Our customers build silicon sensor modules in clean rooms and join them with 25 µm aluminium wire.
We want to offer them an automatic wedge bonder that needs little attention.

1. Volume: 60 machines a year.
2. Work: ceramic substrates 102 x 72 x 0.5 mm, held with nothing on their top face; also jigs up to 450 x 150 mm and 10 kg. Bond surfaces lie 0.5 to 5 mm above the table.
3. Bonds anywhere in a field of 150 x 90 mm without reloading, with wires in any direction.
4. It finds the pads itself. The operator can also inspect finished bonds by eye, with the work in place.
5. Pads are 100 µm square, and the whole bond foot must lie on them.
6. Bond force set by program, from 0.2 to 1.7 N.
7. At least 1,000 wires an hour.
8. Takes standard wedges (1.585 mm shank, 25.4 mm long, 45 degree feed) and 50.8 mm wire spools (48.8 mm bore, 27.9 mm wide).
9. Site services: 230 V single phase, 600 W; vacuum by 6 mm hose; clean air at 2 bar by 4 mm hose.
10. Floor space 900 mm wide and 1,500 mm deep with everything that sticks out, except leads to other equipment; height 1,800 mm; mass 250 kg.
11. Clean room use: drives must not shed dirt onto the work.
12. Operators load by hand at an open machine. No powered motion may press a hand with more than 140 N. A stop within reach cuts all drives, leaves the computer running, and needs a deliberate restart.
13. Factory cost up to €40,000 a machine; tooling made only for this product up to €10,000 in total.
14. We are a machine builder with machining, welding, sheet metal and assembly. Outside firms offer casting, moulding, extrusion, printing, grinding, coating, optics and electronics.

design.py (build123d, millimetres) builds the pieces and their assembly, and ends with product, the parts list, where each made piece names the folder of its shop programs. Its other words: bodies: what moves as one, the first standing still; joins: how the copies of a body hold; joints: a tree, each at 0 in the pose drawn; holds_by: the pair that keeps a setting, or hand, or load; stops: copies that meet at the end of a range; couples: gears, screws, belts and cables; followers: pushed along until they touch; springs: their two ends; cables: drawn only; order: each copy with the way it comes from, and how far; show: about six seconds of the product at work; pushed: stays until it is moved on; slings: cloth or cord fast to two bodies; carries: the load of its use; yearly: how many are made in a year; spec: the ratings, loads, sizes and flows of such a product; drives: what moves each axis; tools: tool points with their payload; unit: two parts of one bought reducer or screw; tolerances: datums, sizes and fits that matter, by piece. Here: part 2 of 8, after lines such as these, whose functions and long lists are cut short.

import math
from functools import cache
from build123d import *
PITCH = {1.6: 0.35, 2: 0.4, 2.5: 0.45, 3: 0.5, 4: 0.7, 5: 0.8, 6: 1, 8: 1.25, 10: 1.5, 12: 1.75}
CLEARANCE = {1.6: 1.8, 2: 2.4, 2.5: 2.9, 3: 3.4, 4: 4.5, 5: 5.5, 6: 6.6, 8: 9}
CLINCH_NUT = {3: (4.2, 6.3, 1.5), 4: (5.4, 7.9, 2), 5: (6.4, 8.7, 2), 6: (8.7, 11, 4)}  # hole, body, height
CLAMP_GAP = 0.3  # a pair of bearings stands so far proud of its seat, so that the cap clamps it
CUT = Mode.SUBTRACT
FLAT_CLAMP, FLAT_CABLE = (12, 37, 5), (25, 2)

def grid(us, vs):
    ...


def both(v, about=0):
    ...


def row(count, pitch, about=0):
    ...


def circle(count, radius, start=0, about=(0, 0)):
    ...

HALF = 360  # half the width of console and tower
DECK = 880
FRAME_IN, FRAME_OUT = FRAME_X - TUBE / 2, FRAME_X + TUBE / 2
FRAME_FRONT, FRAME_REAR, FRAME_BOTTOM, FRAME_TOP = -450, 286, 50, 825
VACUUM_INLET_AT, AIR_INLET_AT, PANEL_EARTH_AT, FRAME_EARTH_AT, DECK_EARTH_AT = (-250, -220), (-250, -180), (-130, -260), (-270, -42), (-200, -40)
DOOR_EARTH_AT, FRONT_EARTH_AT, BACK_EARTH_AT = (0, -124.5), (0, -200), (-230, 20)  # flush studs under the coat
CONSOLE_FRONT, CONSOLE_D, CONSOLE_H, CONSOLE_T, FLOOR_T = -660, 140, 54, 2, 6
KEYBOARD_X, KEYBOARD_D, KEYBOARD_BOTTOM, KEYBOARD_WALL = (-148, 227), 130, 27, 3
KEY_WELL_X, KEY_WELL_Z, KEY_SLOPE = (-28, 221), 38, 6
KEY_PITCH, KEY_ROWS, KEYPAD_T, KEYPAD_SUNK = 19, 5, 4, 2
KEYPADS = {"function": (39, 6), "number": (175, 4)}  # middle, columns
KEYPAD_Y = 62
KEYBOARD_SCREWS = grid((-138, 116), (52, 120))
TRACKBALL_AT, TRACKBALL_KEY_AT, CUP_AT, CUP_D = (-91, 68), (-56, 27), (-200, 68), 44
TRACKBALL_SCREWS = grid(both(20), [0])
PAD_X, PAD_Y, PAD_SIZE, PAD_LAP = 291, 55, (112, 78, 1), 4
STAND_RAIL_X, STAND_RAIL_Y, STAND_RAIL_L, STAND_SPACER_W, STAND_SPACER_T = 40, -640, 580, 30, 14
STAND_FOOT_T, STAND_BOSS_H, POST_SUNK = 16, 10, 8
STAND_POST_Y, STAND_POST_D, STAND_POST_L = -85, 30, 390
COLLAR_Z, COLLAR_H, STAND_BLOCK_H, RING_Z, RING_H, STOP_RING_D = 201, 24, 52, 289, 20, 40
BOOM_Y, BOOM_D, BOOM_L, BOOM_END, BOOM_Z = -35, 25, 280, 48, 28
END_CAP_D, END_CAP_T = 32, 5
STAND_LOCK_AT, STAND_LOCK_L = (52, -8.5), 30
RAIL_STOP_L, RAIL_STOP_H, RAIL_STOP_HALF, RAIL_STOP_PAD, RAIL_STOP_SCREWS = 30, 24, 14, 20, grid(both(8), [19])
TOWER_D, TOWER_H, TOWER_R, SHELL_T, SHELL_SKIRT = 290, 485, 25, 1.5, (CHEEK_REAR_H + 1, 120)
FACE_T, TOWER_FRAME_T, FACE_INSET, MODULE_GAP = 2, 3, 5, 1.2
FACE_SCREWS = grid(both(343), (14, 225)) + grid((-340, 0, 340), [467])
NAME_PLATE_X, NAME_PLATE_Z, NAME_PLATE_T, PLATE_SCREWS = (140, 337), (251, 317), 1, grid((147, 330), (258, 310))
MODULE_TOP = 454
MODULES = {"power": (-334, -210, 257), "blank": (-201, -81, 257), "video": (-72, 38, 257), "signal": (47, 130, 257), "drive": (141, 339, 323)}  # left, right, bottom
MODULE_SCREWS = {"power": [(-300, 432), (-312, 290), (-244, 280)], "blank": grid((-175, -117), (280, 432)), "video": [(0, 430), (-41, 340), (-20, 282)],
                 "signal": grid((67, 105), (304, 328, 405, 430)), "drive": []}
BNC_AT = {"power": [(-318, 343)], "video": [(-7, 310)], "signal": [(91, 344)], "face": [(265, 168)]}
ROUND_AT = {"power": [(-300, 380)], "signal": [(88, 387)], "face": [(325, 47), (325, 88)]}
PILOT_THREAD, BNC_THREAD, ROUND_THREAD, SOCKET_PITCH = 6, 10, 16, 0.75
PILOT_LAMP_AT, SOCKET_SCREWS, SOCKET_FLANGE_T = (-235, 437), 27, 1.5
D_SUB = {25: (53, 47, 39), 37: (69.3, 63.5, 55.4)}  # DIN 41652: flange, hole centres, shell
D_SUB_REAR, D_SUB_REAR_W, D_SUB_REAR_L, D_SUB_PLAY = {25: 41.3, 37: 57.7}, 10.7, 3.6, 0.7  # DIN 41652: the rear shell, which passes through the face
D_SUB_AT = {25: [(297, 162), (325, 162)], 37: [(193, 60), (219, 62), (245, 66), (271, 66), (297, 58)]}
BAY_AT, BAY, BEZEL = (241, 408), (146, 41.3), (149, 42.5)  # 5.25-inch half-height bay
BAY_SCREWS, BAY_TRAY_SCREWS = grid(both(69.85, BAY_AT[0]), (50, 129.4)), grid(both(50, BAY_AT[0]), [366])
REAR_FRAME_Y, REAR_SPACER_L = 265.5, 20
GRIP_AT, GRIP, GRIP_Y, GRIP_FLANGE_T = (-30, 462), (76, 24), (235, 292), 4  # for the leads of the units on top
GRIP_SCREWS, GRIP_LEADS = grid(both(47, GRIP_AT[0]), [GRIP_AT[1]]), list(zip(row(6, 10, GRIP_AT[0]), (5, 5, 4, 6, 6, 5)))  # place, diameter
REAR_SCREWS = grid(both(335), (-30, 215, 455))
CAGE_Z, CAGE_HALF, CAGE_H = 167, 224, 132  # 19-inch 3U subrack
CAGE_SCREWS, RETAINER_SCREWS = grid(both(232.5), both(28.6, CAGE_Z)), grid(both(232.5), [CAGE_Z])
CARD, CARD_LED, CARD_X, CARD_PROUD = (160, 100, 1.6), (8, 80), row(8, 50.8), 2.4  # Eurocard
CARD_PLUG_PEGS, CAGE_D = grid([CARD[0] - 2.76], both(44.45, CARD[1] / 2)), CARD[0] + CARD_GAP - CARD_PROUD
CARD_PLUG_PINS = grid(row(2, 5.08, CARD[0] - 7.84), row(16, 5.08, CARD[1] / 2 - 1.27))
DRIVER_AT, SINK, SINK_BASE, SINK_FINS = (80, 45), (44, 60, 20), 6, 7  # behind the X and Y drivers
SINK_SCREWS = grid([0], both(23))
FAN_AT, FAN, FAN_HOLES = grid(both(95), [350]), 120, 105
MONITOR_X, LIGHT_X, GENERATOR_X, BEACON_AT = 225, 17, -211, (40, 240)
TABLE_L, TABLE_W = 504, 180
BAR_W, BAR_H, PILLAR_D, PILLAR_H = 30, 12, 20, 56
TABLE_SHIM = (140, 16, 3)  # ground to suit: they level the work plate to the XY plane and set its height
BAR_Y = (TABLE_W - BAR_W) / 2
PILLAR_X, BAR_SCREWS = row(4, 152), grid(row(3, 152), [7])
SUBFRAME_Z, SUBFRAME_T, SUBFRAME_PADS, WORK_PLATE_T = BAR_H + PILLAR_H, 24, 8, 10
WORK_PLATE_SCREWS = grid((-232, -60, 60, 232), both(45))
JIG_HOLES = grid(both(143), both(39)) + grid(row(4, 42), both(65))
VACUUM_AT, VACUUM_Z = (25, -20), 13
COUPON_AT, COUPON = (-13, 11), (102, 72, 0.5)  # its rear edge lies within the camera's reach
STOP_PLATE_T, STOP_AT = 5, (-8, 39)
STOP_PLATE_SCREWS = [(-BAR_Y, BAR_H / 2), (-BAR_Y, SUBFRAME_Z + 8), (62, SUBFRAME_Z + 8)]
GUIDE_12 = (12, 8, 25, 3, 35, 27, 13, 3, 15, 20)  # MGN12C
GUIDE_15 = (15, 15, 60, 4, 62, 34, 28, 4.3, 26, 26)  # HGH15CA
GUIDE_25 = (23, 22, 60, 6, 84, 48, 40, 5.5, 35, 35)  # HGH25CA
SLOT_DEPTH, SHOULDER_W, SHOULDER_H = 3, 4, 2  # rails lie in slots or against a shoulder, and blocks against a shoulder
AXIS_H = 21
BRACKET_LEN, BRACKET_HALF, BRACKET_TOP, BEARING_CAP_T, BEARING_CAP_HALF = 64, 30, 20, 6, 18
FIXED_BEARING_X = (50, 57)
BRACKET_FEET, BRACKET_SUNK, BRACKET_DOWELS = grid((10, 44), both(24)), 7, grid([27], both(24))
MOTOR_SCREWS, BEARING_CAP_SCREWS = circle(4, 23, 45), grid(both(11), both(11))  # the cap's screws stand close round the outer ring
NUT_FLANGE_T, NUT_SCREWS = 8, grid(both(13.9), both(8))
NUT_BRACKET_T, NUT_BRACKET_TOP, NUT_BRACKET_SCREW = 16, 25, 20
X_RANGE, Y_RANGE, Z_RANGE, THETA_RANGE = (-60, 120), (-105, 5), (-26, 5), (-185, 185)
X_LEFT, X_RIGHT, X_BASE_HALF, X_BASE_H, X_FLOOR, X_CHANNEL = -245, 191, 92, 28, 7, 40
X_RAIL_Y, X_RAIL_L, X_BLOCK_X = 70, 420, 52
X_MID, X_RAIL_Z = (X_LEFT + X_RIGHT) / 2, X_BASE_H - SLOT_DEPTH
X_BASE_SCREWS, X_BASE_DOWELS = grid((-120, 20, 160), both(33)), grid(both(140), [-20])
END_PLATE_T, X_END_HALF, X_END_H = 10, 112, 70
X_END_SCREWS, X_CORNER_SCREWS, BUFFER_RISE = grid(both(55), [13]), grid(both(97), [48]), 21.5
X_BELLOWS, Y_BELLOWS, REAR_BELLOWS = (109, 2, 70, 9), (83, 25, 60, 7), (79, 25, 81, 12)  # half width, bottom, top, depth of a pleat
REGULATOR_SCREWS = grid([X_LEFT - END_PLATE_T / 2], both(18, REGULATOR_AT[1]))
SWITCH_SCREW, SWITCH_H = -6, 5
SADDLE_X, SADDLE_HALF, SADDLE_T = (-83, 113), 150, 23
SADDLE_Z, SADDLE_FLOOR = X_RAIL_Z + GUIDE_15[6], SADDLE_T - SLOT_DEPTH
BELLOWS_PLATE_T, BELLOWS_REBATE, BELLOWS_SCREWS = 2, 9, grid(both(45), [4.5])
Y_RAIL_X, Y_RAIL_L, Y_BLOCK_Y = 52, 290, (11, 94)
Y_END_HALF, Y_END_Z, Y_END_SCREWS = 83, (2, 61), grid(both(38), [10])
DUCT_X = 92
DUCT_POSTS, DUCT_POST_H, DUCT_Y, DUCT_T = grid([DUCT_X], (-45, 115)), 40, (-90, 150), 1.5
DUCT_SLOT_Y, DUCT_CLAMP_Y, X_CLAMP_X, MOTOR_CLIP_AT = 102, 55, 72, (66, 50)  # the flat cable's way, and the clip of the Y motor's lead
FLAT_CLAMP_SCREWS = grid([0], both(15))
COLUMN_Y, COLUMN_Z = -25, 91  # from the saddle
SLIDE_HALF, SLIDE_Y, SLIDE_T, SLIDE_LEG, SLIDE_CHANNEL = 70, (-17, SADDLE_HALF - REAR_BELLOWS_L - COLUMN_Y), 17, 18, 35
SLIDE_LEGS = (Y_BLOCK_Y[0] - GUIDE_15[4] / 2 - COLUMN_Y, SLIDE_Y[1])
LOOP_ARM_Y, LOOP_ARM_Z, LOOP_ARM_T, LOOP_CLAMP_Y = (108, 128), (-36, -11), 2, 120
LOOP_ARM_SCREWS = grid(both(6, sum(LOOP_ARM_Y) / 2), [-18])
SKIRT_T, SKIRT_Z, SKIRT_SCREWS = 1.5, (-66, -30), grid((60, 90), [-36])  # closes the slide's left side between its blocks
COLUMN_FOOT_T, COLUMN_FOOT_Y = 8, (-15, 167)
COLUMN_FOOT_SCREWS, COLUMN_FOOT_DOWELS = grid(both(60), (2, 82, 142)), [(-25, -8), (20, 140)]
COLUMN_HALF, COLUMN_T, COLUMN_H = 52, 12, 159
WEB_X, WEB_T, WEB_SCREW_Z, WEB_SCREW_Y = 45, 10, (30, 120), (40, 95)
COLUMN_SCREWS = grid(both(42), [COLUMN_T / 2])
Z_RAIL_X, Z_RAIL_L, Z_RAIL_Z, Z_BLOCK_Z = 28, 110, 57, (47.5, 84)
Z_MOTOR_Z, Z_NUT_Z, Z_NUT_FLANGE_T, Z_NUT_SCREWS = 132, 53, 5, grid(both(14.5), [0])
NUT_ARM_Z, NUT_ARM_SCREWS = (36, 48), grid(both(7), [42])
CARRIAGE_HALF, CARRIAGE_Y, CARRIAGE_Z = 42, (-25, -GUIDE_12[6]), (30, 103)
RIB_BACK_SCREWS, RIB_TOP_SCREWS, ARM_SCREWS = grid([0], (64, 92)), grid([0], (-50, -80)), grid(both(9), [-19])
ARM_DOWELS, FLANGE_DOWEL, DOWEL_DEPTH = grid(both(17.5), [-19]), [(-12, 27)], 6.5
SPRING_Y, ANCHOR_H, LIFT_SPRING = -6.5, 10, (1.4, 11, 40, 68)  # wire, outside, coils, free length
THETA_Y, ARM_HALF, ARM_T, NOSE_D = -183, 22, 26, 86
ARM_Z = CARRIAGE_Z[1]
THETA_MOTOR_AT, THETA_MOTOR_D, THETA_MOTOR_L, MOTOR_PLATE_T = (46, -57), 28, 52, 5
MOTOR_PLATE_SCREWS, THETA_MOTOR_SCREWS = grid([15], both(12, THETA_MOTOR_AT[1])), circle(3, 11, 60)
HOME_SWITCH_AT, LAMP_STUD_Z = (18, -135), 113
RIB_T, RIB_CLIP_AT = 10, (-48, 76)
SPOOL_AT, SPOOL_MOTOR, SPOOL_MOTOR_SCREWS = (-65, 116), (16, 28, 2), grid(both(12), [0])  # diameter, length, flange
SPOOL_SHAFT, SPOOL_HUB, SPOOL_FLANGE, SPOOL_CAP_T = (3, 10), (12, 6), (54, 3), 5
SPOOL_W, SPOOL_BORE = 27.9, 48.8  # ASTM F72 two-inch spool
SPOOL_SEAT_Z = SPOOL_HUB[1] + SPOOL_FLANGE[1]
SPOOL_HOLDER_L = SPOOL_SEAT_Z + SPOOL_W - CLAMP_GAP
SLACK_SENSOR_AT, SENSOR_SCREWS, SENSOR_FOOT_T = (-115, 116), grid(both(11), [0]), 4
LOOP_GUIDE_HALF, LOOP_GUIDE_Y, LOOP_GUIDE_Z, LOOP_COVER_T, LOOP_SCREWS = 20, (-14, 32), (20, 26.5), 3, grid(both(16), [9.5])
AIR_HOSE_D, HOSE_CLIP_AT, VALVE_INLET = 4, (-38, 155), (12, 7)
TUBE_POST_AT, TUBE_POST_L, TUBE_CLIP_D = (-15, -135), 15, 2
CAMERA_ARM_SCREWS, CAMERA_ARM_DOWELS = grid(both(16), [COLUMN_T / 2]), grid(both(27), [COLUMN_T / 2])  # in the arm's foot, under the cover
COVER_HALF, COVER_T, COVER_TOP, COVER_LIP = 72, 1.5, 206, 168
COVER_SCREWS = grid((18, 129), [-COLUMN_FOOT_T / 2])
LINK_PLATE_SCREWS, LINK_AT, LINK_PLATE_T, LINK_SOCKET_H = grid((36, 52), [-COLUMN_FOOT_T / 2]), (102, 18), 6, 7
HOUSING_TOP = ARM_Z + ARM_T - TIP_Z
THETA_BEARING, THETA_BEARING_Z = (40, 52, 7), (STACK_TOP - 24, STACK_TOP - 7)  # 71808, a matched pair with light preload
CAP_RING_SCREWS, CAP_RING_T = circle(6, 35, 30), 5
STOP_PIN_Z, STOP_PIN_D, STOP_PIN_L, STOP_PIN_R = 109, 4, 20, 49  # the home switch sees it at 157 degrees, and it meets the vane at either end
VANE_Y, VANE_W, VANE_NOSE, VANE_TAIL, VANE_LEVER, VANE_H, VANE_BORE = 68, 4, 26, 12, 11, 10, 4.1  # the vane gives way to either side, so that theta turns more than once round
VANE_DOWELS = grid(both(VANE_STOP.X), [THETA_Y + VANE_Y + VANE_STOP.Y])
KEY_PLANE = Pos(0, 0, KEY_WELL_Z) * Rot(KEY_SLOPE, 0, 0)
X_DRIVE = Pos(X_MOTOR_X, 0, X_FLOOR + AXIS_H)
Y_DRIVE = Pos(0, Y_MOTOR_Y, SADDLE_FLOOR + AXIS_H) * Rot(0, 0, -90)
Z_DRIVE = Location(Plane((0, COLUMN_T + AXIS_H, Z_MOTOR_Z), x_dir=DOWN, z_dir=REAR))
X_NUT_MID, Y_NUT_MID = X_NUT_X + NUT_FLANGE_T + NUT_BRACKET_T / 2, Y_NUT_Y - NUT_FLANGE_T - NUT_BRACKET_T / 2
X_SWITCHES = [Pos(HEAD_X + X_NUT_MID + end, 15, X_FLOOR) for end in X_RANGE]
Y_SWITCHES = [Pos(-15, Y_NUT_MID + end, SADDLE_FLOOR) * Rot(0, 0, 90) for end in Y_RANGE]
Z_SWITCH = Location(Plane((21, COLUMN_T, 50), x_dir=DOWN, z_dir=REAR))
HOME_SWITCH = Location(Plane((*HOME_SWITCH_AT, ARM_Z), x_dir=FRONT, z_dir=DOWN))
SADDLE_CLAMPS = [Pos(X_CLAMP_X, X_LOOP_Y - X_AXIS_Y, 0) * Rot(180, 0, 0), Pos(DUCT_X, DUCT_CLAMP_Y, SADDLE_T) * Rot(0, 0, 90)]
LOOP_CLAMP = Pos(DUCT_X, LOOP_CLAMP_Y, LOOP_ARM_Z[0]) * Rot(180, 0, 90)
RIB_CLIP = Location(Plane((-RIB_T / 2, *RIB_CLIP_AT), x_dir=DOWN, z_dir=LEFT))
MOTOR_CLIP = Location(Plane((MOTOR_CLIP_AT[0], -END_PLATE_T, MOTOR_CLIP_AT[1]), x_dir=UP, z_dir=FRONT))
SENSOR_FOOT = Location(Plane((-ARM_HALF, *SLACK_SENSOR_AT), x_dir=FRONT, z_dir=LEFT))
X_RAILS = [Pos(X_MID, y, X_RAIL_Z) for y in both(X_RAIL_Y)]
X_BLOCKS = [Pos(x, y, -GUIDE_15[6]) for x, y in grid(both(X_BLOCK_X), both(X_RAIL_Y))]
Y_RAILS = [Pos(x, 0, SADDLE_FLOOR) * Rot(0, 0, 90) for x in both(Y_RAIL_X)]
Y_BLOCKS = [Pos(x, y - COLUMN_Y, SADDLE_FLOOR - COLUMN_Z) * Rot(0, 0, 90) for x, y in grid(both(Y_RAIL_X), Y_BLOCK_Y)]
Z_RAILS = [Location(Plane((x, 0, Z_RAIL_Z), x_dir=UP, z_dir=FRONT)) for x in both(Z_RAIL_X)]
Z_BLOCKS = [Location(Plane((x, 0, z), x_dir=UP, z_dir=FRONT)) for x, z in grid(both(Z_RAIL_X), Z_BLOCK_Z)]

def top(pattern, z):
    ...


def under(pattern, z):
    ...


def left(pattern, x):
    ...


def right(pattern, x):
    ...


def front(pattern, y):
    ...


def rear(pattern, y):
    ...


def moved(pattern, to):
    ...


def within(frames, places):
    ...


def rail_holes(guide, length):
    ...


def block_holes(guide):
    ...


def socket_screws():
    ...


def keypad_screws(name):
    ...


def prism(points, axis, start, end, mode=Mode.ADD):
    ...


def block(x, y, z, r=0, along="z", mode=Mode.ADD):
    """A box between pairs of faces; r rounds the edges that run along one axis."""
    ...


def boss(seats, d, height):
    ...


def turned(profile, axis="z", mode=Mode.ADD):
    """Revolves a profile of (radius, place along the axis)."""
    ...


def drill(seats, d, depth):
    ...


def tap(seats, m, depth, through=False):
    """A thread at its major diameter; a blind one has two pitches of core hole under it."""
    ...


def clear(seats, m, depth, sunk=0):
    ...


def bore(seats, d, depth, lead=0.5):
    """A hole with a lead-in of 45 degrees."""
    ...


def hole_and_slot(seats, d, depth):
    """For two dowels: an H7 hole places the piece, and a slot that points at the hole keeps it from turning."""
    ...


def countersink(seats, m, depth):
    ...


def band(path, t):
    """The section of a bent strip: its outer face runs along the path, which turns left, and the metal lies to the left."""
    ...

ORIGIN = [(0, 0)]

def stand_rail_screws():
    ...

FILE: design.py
@cache
def make_console_floor():
    with BuildPart() as floor:
        block(both(FRAME_OUT), (CONSOLE_T, CONSOLE_D), (0, FLOOR_T))
        tap(top(stand_rail_screws(), FLOOR_T), 6, FLOOR_T, True)
        clear(top(KEYBOARD_SCREWS + [(TRACKBALL_AT[0] + u, TRACKBALL_AT[1] + v) for u, v in TRACKBALL_SCREWS], FLOOR_T), 4, FLOOR_T)
    return floor.part


@cache
def make_keyboard_housing():
    (x0, x1), (w0, w1), wall, slope = KEYBOARD_X, KEY_WELL_X, KEYBOARD_WALL, math.tan(math.radians(KEY_SLOPE))
    well_end, roof = KEYBOARD_D - 5, KEY_WELL_Z - KEYPAD_SUNK - wall
    with BuildPart() as housing:
        block(KEYBOARD_X, (0, KEYBOARD_D), (KEYBOARD_BOTTOM, CONSOLE_H))
        prism([(0, KEY_WELL_Z), (well_end, KEY_WELL_Z + well_end * slope), (well_end, CONSOLE_H), (0, CONSOLE_H)], "x", w0, w1, CUT)
        fillet(housing.edges().filter_by(Axis.X).group_by(Axis.Y)[0].group_by(Axis.Z)[1], 1.5)
        block((x0 + wall, w0 - wall), (wall, KEYBOARD_D - wall), (KEYBOARD_BOTTOM, CONSOLE_H - wall), mode=CUT)
        prism([(wall, KEYBOARD_BOTTOM), (KEYBOARD_D - wall, KEYBOARD_BOTTOM), (KEYBOARD_D - wall, roof + (KEYBOARD_D - wall) * slope), (wall, roof + wall * slope)], "x", w0 - wall, x1 - wall, CUT)
        for x, y in KEYBOARD_SCREWS:
            boss(top([(x, y)], FLOOR_T), 11, (CONSOLE_H - wall if x < w0 else roof + y * slope) + 1 - FLOOR_T)
        drill(under(KEYBOARD_SCREWS, FLOOR_T), 5, 10)  # for heat-set inserts
        for name, (x, columns) in KEYPADS.items():
            with Locations(KEY_PLANE * Pos(x, KEYPAD_Y, 0)):
                Box(columns * KEY_PITCH + 0.8, KEY_ROWS * KEY_PITCH + 0.8, 2 * KEYPAD_SUNK, mode=CUT)
                Box(30, 14, 20, mode=CUT)  # way for the ribbon
            clear(within(KEY_PLANE * Pos(x, KEYPAD_Y, 0), top(keypad_screws(name), 0)), 3, 8)
        drill(top([TRACKBALL_AT], CONSOLE_H), 63, wall)
        drill(top([TRACKBALL_KEY_AT], CONSOLE_H), 12.5, wall)
    return housing.part


@cache
def make_spool_cup():
    r = CUP_D / 2
    with BuildPart() as cup:
        turned([(0, -22), (r - 0.5, -22), (r, -21.5), (r, 0), (r + 2, 0), (r + 2, 1.5), (r - 2, 1.5), (r - 2, -19), (0, -19)])
    return cup.part


@cache
def make_wrist_pad():
    with BuildPart() as pad:
        block(both(PAD_SIZE[0] / 2 - 0.5), both(PAD_SIZE[1] / 2 - 0.5), (0, PAD_SIZE[2]), 2)
    return pad.part


@cache
def make_pad_plate():  # the floor of the pad's recess
    with BuildPart() as plate:
        block(both(PAD_SIZE[0] / 2 + PAD_LAP), both(PAD_SIZE[1] / 2 + PAD_LAP), (-CONSOLE_T, 0), 3)
    return plate.part


# ================================================================ microscope stand
@cache
def make_rail_spacer():
    with BuildPart() as spacer:
        block(both(STAND_RAIL_L / 2), both(STAND_SPACER_W / 2), (-STAND_SPACER_T, 0))
        clear(top(rail_holes(GUIDE_25, STAND_RAIL_L), 0), 6, STAND_SPACER_T)
    return spacer.part


@cache
def make_rail_stop():
    with BuildPart() as stop:
        block(both(RAIL_STOP_L / 2), both(RAIL_STOP_HALF), (0, RAIL_STOP_H), 2)
        tap(rear(RAIL_STOP_SCREWS, RAIL_STOP_HALF), 3, 7)
        clear(top(ORIGIN, RAIL_STOP_H), 6, RAIL_STOP_H, 7)
        tap(left([(0, 8)], -RAIL_STOP_L / 2), 5, 8.5)
    return stop.part


@cache
def make_stand_foot():
    with BuildPart() as foot:
        prism([(-41, -105, 4), (41, -105, 6), (41, -28, 5), (61, -28, 2), (61, -2, 2), (41, -2, 5), (41, 26, 4), (-41, 26, 4)], "z", -STAND_FOOT_T, 0)
        block(both(26), (-105, -65), (0, STAND_BOSS_H))
        block((41, 61), (-40, 6), (-STAND_FOOT_T, -8), mode=CUT)
        bore(top([(0, STAND_POST_Y)], STAND_BOSS_H), STAND_POST_D + 0.1, STAND_BOSS_H + POST_SUNK)
        countersink(under([(0, STAND_POST_Y)], -STAND_FOOT_T), 8, STAND_FOOT_T)
        clear(under(block_holes(GUIDE_25), -STAND_FOOT_T), 6, STAND_FOOT_T, 7)
        tap(top([STAND_LOCK_AT], 0), 5, 8, True)
    return foot.part


@cache
def make_stand_post():
    with BuildPart() as post:
        boss(top(ORIGIN, 0), STAND_POST_D, STAND_POST_L)
        tap(under(ORIGIN, 0), 8, 15)
        tap(top(ORIGIN, STAND_POST_L), 5, 9)
    return post.part


@cache
def make_boom():
    with BuildPart() as boom:
        boss(top(ORIGIN, 0), BOOM_D, BOOM_L)
        tap(under(ORIGIN, 0) + top(ORIGIN, BOOM_L), 5, 9)
    return boom.part


@cache
def make_end_cap():
    r = END_CAP_D / 2
    with BuildPart() as cap:
        turned([(0, 0), (r, 0), (r, END_CAP_T - 1), (r - 1, END_CAP_T), (0, END_CAP_T)])
        countersink(top(ORIGIN, END_CAP_T), 5, END_CAP_T)
    return cap.part


@cache
def make_stand_collar():
    r, inside, height = 23, STAND_POST_D / 2 + 0.05, COLLAR_H
    with BuildPart() as collar:
        turned([(inside + 0.5, 0), (r - 0.5, 0), (r, 0.5), (r, height - 0.5), (r - 0.5, height), (inside + 0.5, height), (inside, height - 0.5), (inside, 0.5)])
        tap(rear([(0, height / 2)], r), 5, r - 10, True)
    return collar.part


@cache
def make_stop_ring():
    r = STOP_RING_D / 2
    with BuildPart() as ring:
        boss(top(ORIGIN, 0), STOP_RING_D, RING_H)
        prism([(-STOP_RING_D, 0, 2.5), *circle(3, r)[:0:-1]], "z", RING_H / 2, RING_H)  # finger tab
        bore(top(ORIGIN, RING_H) + under(ORIGIN, 0), STAND_POST_D + 0.1, RING_H)
        tap(rear([(0, RING_H / 2)], r), 5, r - 10, True)
    return ring.part


@cache
def make_stand_block():
    with BuildPart() as part:
        prism([(-76, -57, 2), (29, -57, 2), (29, 27, 18), (-76, 27, 18)], "z", 0, STAND_BLOCK_H)
        bore(top(ORIGIN, STAND_BLOCK_H), STAND_POST_D + 0.1, STAND_BLOCK_H)
        drill(right([(BOOM_Y, BOOM_Z)], 29), BOOM_D + 0.2, 105)
        drill(right([(BOOM_Y, BOOM_Z)], 29), 33, 6)
        tap(right([(0, 40)], 29), 6, 18, True)
        tap(under([(-45, BOOM_Y)], 0), 6, 20, True)
    return part.part


# ================================================================ tower
def tower_outline(inset, bottom):
    return [(inset - HALF, bottom), (HALF - inset, bottom), (HALF - inset, TOWER_H - inset, TOWER_R - inset), (inset - HALF, TOWER_H - inset, TOWER_R - inset)]


@cache
def make_tower_shell():
    near, far = SHELL_SKIRT
    with BuildPart() as shell:
        prism(band([(HALF, -far), (HALF, TOWER_H, TOWER_R), (-HALF, TOWER_H, TOWER_R), (-HALF, -far)], SHELL_T), "y", 0, TOWER_D)
        prism([(0, -near), (0, -far), (TOWER_D, -far)], "x", -HALF, HALF, CUT)
        drill(top([BEACON_AT], TOWER_H), ROUND_THREAD + 0.5, SHELL_T)
    return shell.part


@cache
def make_tower_front_frame():
    y = (FACE_T, FACE_T + TOWER_FRAME_T)
    with BuildPart() as frame:
        prism(tower_outline(SHELL_T, FRAME_TOP - DECK), "y", *y)
        for x, z in (((-320, 160), (20, 235)), ((180, 337), (20, 200)), (both(BEZEL[0] / 2 + 1, BAY_AT[0]), both(BEZEL[1] / 2 + 1, BAY_AT[1])), ((-165, -125), (300, 412))):
            block(x, y, z, 1, "y", CUT)
        drill(front([p for name in MODULES for p in BNC_AT.get(name, []) + ROUND_AT.get(name, [])] + [PILOT_LAMP_AT], y[0]), 24, TOWER_FRAME_T)
        drill(front(FACE_SCREWS, y[0]), CLINCH_NUT[6][0], TOWER_FRAME_T)
        tap(front(PLATE_SCREWS + sum(MODULE_SCREWS.values(), []), y[0]), 3, TOWER_FRAME_T, True)
        clear(front(BAY_TRAY_SCREWS, y[0]), 5, TOWER_FRAME_T)
    return frame.part


def fan_screws():
    return [(x + u, z + v) for x, z in FAN_AT for u, v in grid(both(FAN_HOLES / 2), both(FAN_HOLES / 2))]


@cache
def make_tower_rear_frame():
    y = (REAR_FRAME_Y, REAR_FRAME_Y + TOWER_FRAME_T)
    with BuildPart() as frame:
        prism(tower_outline(SHELL_T, FRAME_TOP - DECK), "y", *y)
        for x, z in ((both(CAGE_HALF + 1), both(CAGE_H / 2 + 1, CAGE_Z)), (both(300), (-30, 70)), ((-320, -250), (100, 440)), ((250, 320), (100, 330)), (both(81, BAY_AT[0]), (350, 435)),
                     (both(GRIP[0] / 2 + 0.5, GRIP_AT[0]), both(GRIP[1] / 2 + 0.5, GRIP_AT[1]))):
            block(x, y, z, 1, "y", CUT)
        drill(front(FAN_AT, y[0]), FAN - 4, TOWER_FRAME_T)
        clear(front(fan_screws() + [FRAME_EARTH_AT], y[0]), 4, TOWER_FRAME_T)
        drill(front(CAGE_SCREWS, y[0]), CLINCH_NUT[5][0], TOWER_FRAME_T)
        drill(front(RETAINER_SCREWS + REAR_SCREWS + GRIP_SCREWS, y[0]), CLINCH_NUT[4][0], TOWER_FRAME_T)
    return frame.part


def socket_holes(name):
    for places, thread in ((BNC_AT, BNC_THREAD), (ROUND_AT, ROUND_THREAD)):
        if name in places:
            drill(front(places[name], 0), thread + 0.4, FACE_T)


@cache
def make_tower_face():
    with BuildPart() as face:
        prism(tower_outline(FACE_INSET, 1), "y", 0, FACE_T)
        for x0, x1, z0 in MODULES.values():
            block((x0 - MODULE_GAP, x1 + MODULE_GAP), (0, FACE_T), (z0 - MODULE_GAP, MODULE_TOP + MODULE_GAP), 4 + MODULE_GAP, "y", CUT)
        for pins, places in D_SUB_AT.items():
            with BuildSketch(Plane.XZ):
                with Locations(*places):
                    RectangleRounded(D_SUB_REAR_W + 2 * D_SUB_PLAY, D_SUB_REAR[pins] + 2 * D_SUB_PLAY, 1.5)
                    SlotCenterToCenter(D_SUB[pins][1], 3.2, rotation=90)  # for the lock posts
            extrude(amount=-FACE_T, mode=CUT)
        socket_holes("face")
        clear(front(FACE_SCREWS, 0), 6, FACE_T)
        clear(front(PLATE_SCREWS + socket_screws(), 0), 3, FACE_T)
    return face.part


@cache
def make_name_plate():
    with BuildPart() as plate:
        block(NAME_PLATE_X, (-NAME_PLATE_T, 0), NAME_PLATE_Z, 2, "y")
        clear(rear(PLATE_SCREWS, 0), 3, NAME_PLATE_T)
    return plate.part


def module(name):
    x0, x1, z0 = MODULES[name]
    block((x0, x1), (0, FACE_T), (z0, MODULE_TOP), 4, "y")
    if MODULE_SCREWS[name]:
        clear(front(MODULE_SCREWS[name], 0), 3, FACE_T)
    socket_holes(name)


@cache
def make_power_module_panel():
    with BuildPart() as panel:
        module("power")
        drill(front([PILOT_LAMP_AT], 0), PILOT_THREAD + 0.4, FACE_T)
    return panel.part


@cache
def make_blank_module_panel():
    with BuildPart() as panel:
        module("blank")
    return panel.part


@cache
def make_video_module_panel():
    with BuildPart() as panel:
        module("video")
    return panel.part


@cache
def make_signal_module_panel():
    with BuildPart() as panel:
        module("signal")
    return panel.part


@cache
def make_drive_module_panel():
    with BuildPart() as panel:
        module("drive")
        block(both(BEZEL[0] / 2 + 0.5, BAY_AT[0]), (0, FACE_T), both(BEZEL[1] / 2 + 0.5, BAY_AT[1]), mode=CUT)
        clear(front(BAY_TRAY_SCREWS, 0), 5, FACE_T)
    return panel.part


@cache
def make_drive_tray():
    y, z = FACE_T + TOWER_FRAME_T, BAY_AT[1] - BAY[1] / 2
    with BuildPart() as tray:
        prism(band([(140, z), (y, z, 4), (y, z - 32)], 2), "x", *both(78, BAY_AT[0]))
        drill(front(BAY_TRAY_SCREWS, y), CLINCH_NUT[5][0], 2)
        clear(top(BAY_SCREWS, z), 3, 2)
    return tray.part


@cache
def make_tower_back():
    y = (TOWER_D - SHELL_T, TOWER_D)
    with BuildPart() as back:
        prism(tower_outline(SHELL_T + 1, FRAME_TOP - DECK + 1), "y", *y)
        clear(rear(REAR_SCREWS, TOWER_D), 4, SHELL_T)
        drill(rear([BACK_EARTH_AT], TOWER_D), 4, SHELL_T)
        with BuildSketch(Plane.XZ.offset(-TOWER_D)):
            with Locations(*[(x, v) for x, z in FAN_AT for v in row(11, 10, z)]):
                SlotOverall(110, 5)
            with Locations((GRIP_AT[0], GRIP_AT[1] + GRIP[1] / 2)):
                RectangleRounded(GRIP[0] + 3, 2 * GRIP[1] + 3, 2)  # open to the top: the back comes off with the leads in place
            with Locations(*[(x - 9, CAGE_Z - CARD[1] / 2 + CARD_LED[1]) for x in CARD_X]):
                SlotOverall(30, 10, rotation=90)  # air in, and a view of each card's lamp
        extrude(amount=SHELL_T, mode=CUT)
    return back.part


@cache
def make_card_retainer():
    with BuildPart() as bar:
        block(both(241), (0, 3), both(8, CAGE_Z), 3, "y")
        clear(rear(RETAINER_SCREWS, 3), 4, 3)
    return bar.part


def eurocard(screws=()):
    with BuildPart() as card:
        block((0, CARD[0]), (0, CARD[1]), (0, CARD[2]))
        drill(under(CARD_PLUG_PEGS, 0), 2.85, CARD[2])
        drill(under(CARD_PLUG_PINS, 0), 1.6, CARD[2])
        if screws:
            drill(under(screws, 0), 3.2, CARD[2])
    return card.part


@cache
def make_servo_card():
    return eurocard(moved(SINK_SCREWS, DRIVER_AT))


@cache
def make_z_servo_card():
    return eurocard()


@cache
def make_theta_servo_card():
    return eurocard()


@cache
def make_solenoid_card():
    return eurocard()


# ================================================================ work table
@cache
def make_table_bar():
    with BuildPart() as bar:
        block(both(TABLE_L / 2), both(BAR_W / 2), (0, BAR_H))
        clear(under(grid(PILLAR_X, [0]), 0), 6, BAR_H, 7)
        tap(under(BAR_SCREWS, 0), 5, 8.5)
        tap(right([(0, BAR_H / 2)], TABLE_L / 2), 4, 8)
    return bar.part


@cache
def make_table_shim():
    length, width, t = TABLE_SHIM
    with BuildPart() as shim:
        block(both(length / 2), both(width / 2), (0, t), 1)
        clear(top(ORIGIN, t), 5, t)
    return shim.part


@cache
def make_table_pillar():
    r = PILLAR_D / 2
    with BuildPart() as pillar:
        turned([(0, 0), (r - 0.5, 0), (r, 0.5), (r, PILLAR_H - 0.5), (r - 0.5, PILLAR_H), (0, PILLAR_H)])
        tap(under(ORIGIN, 0) + top(ORIGIN, PILLAR_H), 6, 14)
    return pillar.part


@cache
def make_subframe():
    with BuildPart() as frame:
        block(both(TABLE_L / 2), both(TABLE_W / 2), (0, SUBFRAME_T))
        for side in (-1, 1):
            block((side * 86, side * 212), both(TABLE_W / 2), (SUBFRAME_T - SUBFRAME_PADS, SUBFRAME_T), mode=CUT)
            block((side * 96, side * 202), both(60), (0, SUBFRAME_T), 12, mode=CUT)
        clear(top(grid(PILLAR_X, both(BAR_Y)), SUBFRAME_T), 6, SUBFRAME_T, 14)
        clear(under(WORK_PLATE_SCREWS, 0), 4, SUBFRAME_T, 9)
        tap(right([(y, z - SUBFRAME_Z) for y, z in STOP_PLATE_SCREWS[1:]], TABLE_L / 2), 4, 8)
        port = front([(VACUUM_AT[0], VACUUM_Z)], -TABLE_W / 2)
        tap(port, 8, 9, True)
        core, depth = 8 - PITCH[8], TABLE_W / 2 + VACUUM_AT[1] + 3.5
        drill(port, core, depth)
        with Locations(*within(port, [Pos(0, 0, -depth)])):
            Cone(0, core / 2, 0.3 * core, align=(Align.CENTER, Align.CENTER, Align.MAX), mode=CUT)  # the drill's point
        drill(top([VACUUM_AT], SUBFRAME_T), 3.2, SUBFRAME_T - VACUUM_Z)
        drill(top([VACUUM_AT], SUBFRAME_T), 7.2, 1.2)  # seat of the O-ring
    return frame.part


@cache
def make_work_plate():
    x, y = COUPON_AT
    with BuildPart() as plate:
        block(both(TABLE_L / 2 + 2), both(TABLE_W / 2), (0, WORK_PLATE_T), 4)
        chamfer(plate.edges().group_by(Axis.Z)[-1], 2)
        tap(under(WORK_PLATE_SCREWS, 0), 4, 6.2)
        tap(top(JIG_HOLES, WORK_PLATE_T), 3, 6)
        with BuildSketch(Plane.XY.offset(WORK_PLATE_T)):  # vacuum groove under the work
            with Locations((x, y)):
                RectangleRounded(2 * (VACUUM_AT[0] - x) + 15.2, 2 * (y - VACUUM_AT[1]) + 3.2, 6.6)
                RectangleRounded(2 * (VACUUM_AT[0] - x) + 8.8, 2 * (y - VACUUM_AT[1]) - 3.2, 3.4, mode=CUT)
        extrude(amount=-0.8, mode=CUT)
        drill(under([VACUUM_AT], 0), 2.2, WORK_PLATE_T)
    return plate.part


@cache
def make_stop_plate():
    with BuildPart() as plate:
        block((0, STOP_PLATE_T), (-TABLE_W / 2, 75), (0.5, SUBFRAME_Z + 16), 1, "x")
        drill(right([STOP_AT], STOP_PLATE_T), 22.3, STOP_PLATE_T)  # IEC 60947-5-1 hole
        countersink(right(STOP_PLATE_SCREWS, STOP_PLATE_T), 4, STOP_PLATE_T)
    return plate.part


# ================================================================ screw drive, shared by X, Y and Z
@cache
def make_drive_bracket():
    end = BRACKET_LEN - CLAMP_GAP
    with BuildPart() as bracket:
        block((0, end), both(BRACKET_HALF), (-AXIS_H, BRACKET_TOP))
        block((9, FIXED_BEARING_X[0] - 2), both(17), (-AXIS_H, BRACKET_TOP), 6.5, mode=CUT)  # room for coupling and nut
        bore(left(ORIGIN, 0), 30.1, 3)  # the motor's pilot
        block((0, 15), both(10), (-16, BRACKET_TOP), mode=CUT)  # the coupling goes in here, and the motor's shaft lifts out
        bore(right(ORIGIN, end), 22, end - FIXED_BEARING_X[0])  # H7
        drill(right(ORIGIN, end), 18, 19)
        tap(left(MOTOR_SCREWS, 0), 3, 6)
        tap(right(BEARING_CAP_SCREWS, end), 3, 7)
        clear(top(BRACKET_FEET, BRACKET_TOP), 4, BRACKET_TOP + AXIS_H, BRACKET_SUNK)
        bore(under(BRACKET_DOWELS, -AXIS_H), 4, DOWEL_DEPTH)  # H7
    return bracket.part


@cache
def make_bearing_cap():
    with BuildPart() as cap:
        block((0, BEARING_CAP_T), both(BEARING_CAP_HALF), both(BEARING_CAP_HALF), 4, "x")
        drill(left(ORIGIN, 0), 18, BEARING_CAP_T)
        countersink(right(BEARING_CAP_SCREWS, BEARING_CAP_T), 3, BEARING_CAP_T)
    return cap.part


@cache
def make_nut_bracket():
    """Like the far bearing plate, it is screwed tight with the nut run up to that end, so that it takes the screw's line."""
    with BuildPart() as bracket:
        prism([(-26, -15, 4), (26, -15, 4), (26, NUT_BRACKET_TOP), (-26, NUT_BRACKET_TOP)], "x", 0, NUT_BRACKET_T)
        bore(left(ORIGIN, 0), 22.1, NUT_BRACKET_T)
        tap(left(NUT_SCREWS, 0), 4, NUT_BRACKET_T, True)
        tap(top(grid([NUT_BRACKET_T / 2], both(NUT_BRACKET_SCREW)), NUT_BRACKET_TOP), 5, 9.5)
    return bracket.part


def bracket_dowels(drive):
    return within(drive, top(BRACKET_DOWELS, -AXIS_H))


def switch_seats(frames):
    return within(frames, top([(SWITCH_SCREW, 0)], 0))


# ================================================================ X axis
@cache
def make_x_base():
    x = (X_LEFT, X_RIGHT)
    with BuildPart() as base:
        block(x, both(X_BASE_HALF), (0, X_BASE_H))
        block(x, both(X_CHANNEL), (X_FLOOR, X_BASE_H), mode=CUT)
        for y in both(X_RAIL_Y):
            block(x, both(GUIDE_15[0] / 2 + 0.05, y), (X_RAIL_Z, X_BASE_H), mode=CUT)
        tap(within(X_RAILS, top(rail_holes(GUIDE_15, X_RAIL_L), 0)), 4, 8)
        tap(within(X_DRIVE, top(BRACKET_FEET, -AXIS_H)), 4, X_FLOOR, True)
        drill(bracket_dowels(X_DRIVE), 4, X_FLOOR)  # H7
        tap(switch_seats(X_SWITCHES), 3, X_FLOOR, True)
        clear(top(X_BASE_SCREWS, X_FLOOR), 6, X_FLOOR)
        hole_and_slot(under(X_BASE_DOWELS, 0), 8, X_FLOOR)
        tap(left(X_END_SCREWS, X_LEFT) + right(X_END_SCREWS, X_RIGHT), 5, 9.5)
    return base.part

X_BUFFERS, Y_BUFFERS = grid(both(X_RAIL_Y), [X_RAIL_Z + BUFFER_RISE]), grid(both(Y_RAIL_X), [SADDLE_FLOOR + BUFFER_RISE])


def x_end_plate():
    """Its inner face is x = 0."""
    block((0, END_PLATE_T), both(X_END_HALF), (0.5, X_END_H), 2, "x")
    clear(right(X_END_SCREWS, END_PLATE_T), 5, END_PLATE_T, 6)
    tap(left(X_BUFFERS, 0), 5, END_PLATE_T, True)


@cache
def make_x_bearing_plate():
    axis = [(0, X_FLOOR + AXIS_H)]
    with BuildPart() as plate:
        x_end_plate()
        bore(left(axis, 0), 22, 8)  # H7; the bearing floats
        drill(left(axis, 0), 14, END_PLATE_T)
        tap(right(X_CORNER_SCREWS, END_PLATE_T), 3, END_PLATE_T, True)
    return plate.part


@cache
def make_x_motor_plate():
    with BuildPart() as plate:
        x_end_plate()
        block((0, END_PLATE_T), both(33), both(22, X_FLOOR + AXIS_H), 4.5, "x", CUT)
        tap(top([(X_LEFT - x, -y) for x, y in REGULATOR_SCREWS], X_END_H), 4, 7.5)
    return plate.part


@cache
def make_saddle():
    y, seats = both(SADDLE_HALF), (SADDLE_X[0] + BELLOWS_PLATE_T, SADDLE_X[1] - BELLOWS_PLATE_T)
    with BuildPart() as saddle:
        block(SADDLE_X, y, (0, SADDLE_T))
        edge = X_RAIL_Y + GUIDE_15[5] / 2
        block(both(75), (edge, edge + SHOULDER_W), (-SHOULDER_H, 0))  # squares Y to X
        block(both(FLAT_CABLE[0] / 2 + 1.5, DUCT_X), both(4, DUCT_SLOT_Y), (0, SADDLE_T), 3.5, mode=CUT)  # the flat cable comes up here
        for x in zip(SADDLE_X, seats):
            block(x, y, (0, BELLOWS_REBATE), mode=CUT)
        block(both(BRACKET_HALF + 2), y, (SADDLE_FLOOR, SADDLE_T), mode=CUT)
        for x in both(Y_RAIL_X):
            block(both(GUIDE_15[0] / 2 + 0.05, x), y, (SADDLE_FLOOR, SADDLE_T), mode=CUT)
        clear(within(X_BLOCKS, top(block_holes(GUIDE_15), GUIDE_15[6] + SADDLE_T)), 4, SADDLE_T, 8)
        clear(top(grid([X_NUT_MID], both(NUT_BRACKET_SCREW)), SADDLE_T), 5, SADDLE_T, 11)
        tap(within(Y_RAILS, top(rail_holes(GUIDE_15, Y_RAIL_L), 0)) + within(Y_DRIVE, top(BRACKET_FEET, -AXIS_H)) + top(DUCT_POSTS, SADDLE_T), 4, 8)
        tap(switch_seats(Y_SWITCHES) + left(BELLOWS_SCREWS, seats[0]) + right(BELLOWS_SCREWS, seats[1]), 3, 7)
        tap(front(Y_END_SCREWS, y[0]) + rear(Y_END_SCREWS, y[1]), 5, 9.5)
        tap(within(SADDLE_CLAMPS, top(FLAT_CLAMP_SCREWS, 0)), 3, 7)
        drill(bracket_dowels(Y_DRIVE), 4, DOWEL_DEPTH)  # H7
    return saddle.part


@cache
def make_bellows_plate():
    half, bottom = X_BELLOWS[:2]
    with BuildPart() as plate:
        block((0, BELLOWS_PLATE_T), both(half), (bottom - SADDLE_Z, BELLOWS_REBATE))
        block((0, BELLOWS_PLATE_T), both(X_BASE_HALF + 4), (-SADDLE_Z - 10, 0), 2, "x", CUT)
        clear(left(BELLOWS_SCREWS, 0), 3, BELLOWS_PLATE_T)
    return plate.part


# ================================================================ Y axis
def y_end_plate(height):
    """Its inner face is y = 0."""
    block(both(Y_END_HALF), (-END_PLATE_T, 0), (Y_END_Z[0], height), 2, "y")
    clear(front(Y_END_SCREWS, -END_PLATE_T), 5, END_PLATE_T, 6)
    tap(rear(Y_BUFFERS, 0), 5, END_PLATE_T, True)


@cache
def make_y_bearing_plate():
    with BuildPart() as plate:
        y_end_plate(Y_END_Z[1])
        bore(rear([(0, SADDLE_FLOOR + AXIS_H)], 0), 22, 8)  # H7; the bearing floats
    return plate.part


@cache
def make_y_motor_plate():
    with BuildPart() as plate:
        y_end_plate(REAR_BELLOWS[2])
        block(both(33), (-END_PLATE_T, 0), both(AXIS_H + 1, SADDLE_FLOOR + AXIS_H), 4.5, "y", CUT)
        tap([MOTOR_CLIP], 3, END_PLATE_T, True)
    return plate.part


@cache
def make_duct_cover():
    z = SADDLE_T + DUCT_POST_H + DUCT_T
    with BuildPart() as cover:
        prism(band([(SADDLE_X[1], SADDLE_T + 0.5), (SADDLE_X[1], z, 2 * DUCT_T), (80, z)], DUCT_T), "y", *DUCT_Y)
        clear(top(DUCT_POSTS, z), 4, DUCT_T)
    return cover.part


@cache
def make_y_slide():
    face = -COLUMN_FOOT_T
    legs, (y0, y1) = SLIDE_LEGS, SLIDE_Y
    with BuildPart() as slide:
        prism([(-SLIDE_HALF, y0, 3), (SLIDE_HALF, y0, 3), (SLIDE_HALF, y1), (-SLIDE_HALF, y1)], "z", face - SLIDE_T, face)
        for side in (-1, 1):
            block((side * SLIDE_CHANNEL, side * SLIDE_HALF), legs, (face - SLIDE_T - SLIDE_LEG, face - SLIDE_T))
        block((SLIDE_CHANNEL - 3, SLIDE_CHANNEL), legs, (face - SLIDE_T - SLIDE_LEG - SHOULDER_H, face - SLIDE_T))  # shoulder for the right blocks
        tap(right(LOOP_ARM_SCREWS, SLIDE_HALF) + left(SKIRT_SCREWS, -SLIDE_HALF), 3, 7)
        clear(within(Y_BLOCKS, top(block_holes(GUIDE_15), GUIDE_15[6] + SLIDE_LEG + SLIDE_T)), 4, SLIDE_LEG + SLIDE_T, 5)
        clear(top(grid(both(NUT_BRACKET_SCREW), [Y_NUT_MID - COLUMN_Y]), face), 5, SLIDE_T, 5)
        tap(top(COLUMN_FOOT_SCREWS, face), 5, 9.5)
        drill(top(COLUMN_FOOT_DOWELS, face), 4, SLIDE_T)  # H7
    return slide.part


@cache
def make_slide_skirt():
    with BuildPart() as skirt:
        block((-SLIDE_HALF - SKIRT_T, -SLIDE_HALF), (SLIDE_LEGS[0] + 0.5, SLIDE_LEGS[1] - 0.5), SKIRT_Z, 2, "x")
        clear(right(SKIRT_SCREWS, -SLIDE_HALF), 3, SKIRT_T)
    return skirt.part


@cache
def make_loop_arm():
    """Carries the moving end of the flat cable's loop in the duct."""
    (z0, z1), t = LOOP_ARM_Z, LOOP_ARM_T
    with BuildPart() as arm:
        prism(band([(SLIDE_HALF, z1), (SLIDE_HALF, z0, 2 * t), (DUCT_X + FLAT_CLAMP[1] / 2, z0)], t), "y", *LOOP_ARM_Y)
        clear(left(LOOP_ARM_SCREWS, SLIDE_HALF), 3, t)
        tap(within(LOOP_CLAMP, top(FLAT_CLAMP_SCREWS, 0)), 3, t, True)
    return arm.part


# ================================================================ column and Z axis
def column_base_screws():
    return COLUMN_SCREWS + grid(both(WEB_X), WEB_SCREW_Y)


@cache
def make_column_foot():
    half = COVER_HALF - COVER_T
    with BuildPart() as foot:
        block(both(half), COLUMN_FOOT_Y, (-COLUMN_FOOT_T, 0), 3)
        clear(top(COLUMN_FOOT_SCREWS, 0), 5, COLUMN_FOOT_T)
        hole_and_slot(under(COLUMN_FOOT_DOWELS, -COLUMN_FOOT_T), 4, COLUMN_FOOT_T)
        countersink(under(column_base_screws(), -COLUMN_FOOT_T), 5, COLUMN_FOOT_T)
        tap(top([(0, SPRING_Y)], 0), 5, COLUMN_FOOT_T, True)
        tap(left(COVER_SCREWS, -half) + right(COVER_SCREWS, half) + rear(LINK_PLATE_SCREWS, COLUMN_FOOT_Y[1]), 3, 7)
        tap(top([HOSE_CLIP_AT], 0), 3, COLUMN_FOOT_T, True)
    return foot.part


@cache
def make_column_face():
    with BuildPart() as face:
        block(both(COLUMN_HALF), (0, COLUMN_T), (0, COLUMN_H))
        edge = Z_RAIL_X + GUIDE_12[0] / 2
        block((edge, edge + SHOULDER_W), (-SHOULDER_H, 0), (0, COLUMN_H))  # sets the right rail upright
        drill(bracket_dowels(Z_DRIVE), 4, DOWEL_DEPTH)  # H7
        block(both(15), (0, COLUMN_T), (NUT_ARM_Z[0] + Z_RANGE[0] - 4, NUT_ARM_Z[1] + Z_RANGE[1] + 4), 3.5, "y", CUT)  # window for the nut arm
        tap(within(Z_RAILS, top(rail_holes(GUIDE_12, Z_RAIL_L), 0)) + switch_seats(Z_SWITCH), 3, COLUMN_T, True)
        tap(within(Z_DRIVE, top(BRACKET_FEET, -AXIS_H)), 4, COLUMN_T, True)
        clear(front(grid(both(WEB_X), WEB_SCREW_Z), 0), 4, COLUMN_T, 5)
        tap(under(COLUMN_SCREWS, 0) + top(CAMERA_ARM_SCREWS, COLUMN_H), 5, 10.5)
        drill(top(CAMERA_ARM_DOWELS, COLUMN_H), 4, DOWEL_DEPTH)  # H7
    return face.part


@cache
def make_column_web():
    with BuildPart() as web:
        prism([(COLUMN_T, 0), (110, 0), (110, 22, 6), (36, 150, 6), (COLUMN_T, 150)], "x", *both(WEB_T / 2))
        drill(right([(52, 48)], WEB_T / 2), 36, WEB_T)  # cable way
        tap(front(grid([0], WEB_SCREW_Z), COLUMN_T), 4, 8.5)
        tap(under(grid([0], WEB_SCREW_Y), 0), 5, 9.5)
    return web.part


@cache
def make_nut_arm():
    y, (z0, z1) = COLUMN_T + AXIS_H, NUT_ARM_Z
    with BuildPart() as arm:
        prism([(-12, CARRIAGE_Y[1]), (12, CARRIAGE_Y[1]), (12, y - 15, 3.5), (25, y - 15, 2), (25, y + 14, 6), (-20, y + 14, 6), (-20, y - 15, 3), (-12, y - 15, 3.5)], "z", z0, z1)
        bore(top([(0, y)], z1), 19.1, z1 - z0)
        tap(top([(u, y) for u, _ in Z_NUT_SCREWS], z1), 3, z1 - z0, True)
        tap(top([(0, SPRING_Y)], z1), 4, z1 - z0, True)
        tap(front(NUT_ARM_SCREWS, CARRIAGE_Y[1]), 4, 8.5)
    return arm.part


@cache
def make_z_carriage():
    t = CARRIAGE_Y[1] - CARRIAGE_Y[0]
    with BuildPart() as carriage:
        block(both(CARRIAGE_HALF), CARRIAGE_Y, CARRIAGE_Z)
        edge = Z_RAIL_X - GUIDE_12[5] / 2
        block((edge - SHOULDER_W, edge), (CARRIAGE_Y[1], CARRIAGE_Y[1] + SHOULDER_H), (NUT_ARM_Z[1] + 2, ARM_Z - 5))  # shoulder for the right blocks
        clear(within(Z_BLOCKS, top(block_holes(GUIDE_12), -CARRIAGE_Y[0])), 3, t, 5)
        clear(front(NUT_ARM_SCREWS, CARRIAGE_Y[0]) + rear(RIB_BACK_SCREWS, CARRIAGE_Y[1]), 4, t, 5)
        tap(top(ARM_SCREWS, ARM_Z), 5, 9.5)
        drill(top(ARM_DOWELS, ARM_Z), 3, DOWEL_DEPTH)  # H7
    return carriage.part


@cache
def make_z_rib():
    y = CARRIAGE_Y[0]
    with BuildPart() as rib:
        prism([(y, 54), (y, ARM_Z), (-92, ARM_Z), (-92, ARM_Z - 10, 3), (y - 10, 54, 3)], "x", *both(RIB_T / 2))
        tap([RIB_CLIP], 3, RIB_T, True)
        tap(rear(RIB_BACK_SCREWS, y) + top(RIB_TOP_SCREWS, ARM_Z), 4, 8.5)
    return rib.part


def lamp_studs():
    return left([(THETA_Y, LAMP_STUD_Z)], -NOSE_D / 2) + right([(THETA_Y, LAMP_STUD_Z)], NOSE_D / 2)


@cache
def make_theta_housing():
    z = ARM_Z + ARM_T
    with BuildPart() as housing:
        with BuildSketch(Plane.XY.offset(ARM_Z)) as plan:
            with Locations((0, THETA_Y)):
                Circle(NOSE_D / 2)
                Rectangle(2 * ARM_HALF, CARRIAGE_Y[1] - THETA_Y, align=(Align.CENTER, Align.MIN))
            fillet(plan.vertices().filter_by_position(Axis.Y, THETA_Y + 1, THETA_Y + NOSE_D / 2), 15)
        extrude(amount=ARM_T)
        bore(top([(0, THETA_Y)], z), THETA_BEARING[1], HOUSING_TOP - THETA_BEARING_Z[0])  # H7
        drill(top([(0, THETA_Y)], z), 48.5, ARM_T)
        tap(top([(x, y + THETA_Y) for x, y in CAP_RING_SCREWS], z) + switch_seats(HOME_SWITCH), 3, 6.5)
        clear(top(ARM_SCREWS, z), 5, ARM_T, 9)
        bore(under(ARM_DOWELS, ARM_Z), 3, DOWEL_DEPTH)  # H7
        clear(top(RIB_TOP_SCREWS, z), 4, ARM_T, 8)
        tap(under(MOTOR_PLATE_SCREWS, ARM_Z) + lamp_studs(), 4, 8.5)
        tap(under([(0, THETA_Y + VANE_Y)], ARM_Z) + top([TUBE_POST_AT], z), 3, 6.5)
        drill(under(VANE_DOWELS, ARM_Z), STOP_PIN_D, DOWEL_DEPTH)  # H7
        spool = left([SPOOL_AT], -ARM_HALF)
        bore(spool, SPOOL_MOTOR[0] + 0.5, SPOOL_MOTOR[1] + 2)
        drill(spool, 4.5, 2 * ARM_HALF)  # for the motor's lead
        tap(left(moved(SPOOL_MOTOR_SCREWS, SPOOL_AT), -ARM_HALF) + within(SENSOR_FOOT, top(SENSOR_SCREWS + LOOP_SCREWS, 0)), 3, 7)
    return housing.part


@cache
def make_motor_plate():
    with BuildPart() as plate:
        x0 = MOTOR_PLATE_SCREWS[0][0] - THETA_MOTOR_AT[0]
        prism([(x0 - 7, -21, 2), (17, -21, 8), (17, 21, 8), (x0 - 7, 21, 2)], "z", -MOTOR_PLATE_T, 0)
        with BuildSketch():  # slots to tension the belt
            with Locations(*[(x0, y - THETA_MOTOR_AT[1]) for _, y in MOTOR_PLATE_SCREWS]):
                SlotOverall(9, CLEARANCE[4], rotation=90)
        extrude(amount=-MOTOR_PLATE_T, mode=CUT)
        bore(top(ORIGIN, 0), 13.1, MOTOR_PLATE_T)
        clear(top(THETA_MOTOR_SCREWS, 0), 3, MOTOR_PLATE_T)
    return plate.part


@cache
def make_spool_holder():
    (hub, neck), r, plug, end = SPOOL_HUB, SPOOL_FLANGE[0] / 2, SPOOL_BORE / 2 - 0.1, SPOOL_HOLDER_L
    with BuildPart() as holder:
        turned([(0, 0), (hub / 2, 0), (hub / 2, neck), (r, neck), (r, SPOOL_SEAT_Z), (plug, SPOOL_SEAT_Z), (plug, end - 1), (plug - 1, end), (0, end)])
        drill(under(ORIGIN, 0), SPOOL_SHAFT[0], SPOOL_SHAFT[1] + 1)  # H7
        tap(rear([(0, neck / 2)], hub / 2), 3, hub / 2, True)
        tap(top(ORIGIN, end), 5, 12.5)
    return holder.part


def make_spool_cap():
    r = SPOOL_FLANGE[0] / 2
    with BuildPart() as cap:
        turned([(0, 0), (r, 0), (r, SPOOL_CAP_T - 2), (r - 2, SPOOL_CAP_T), (0, SPOOL_CAP_T)])
        countersink(top(ORIGIN, SPOOL_CAP_T), 5, SPOOL_CAP_T)
    return cap.part
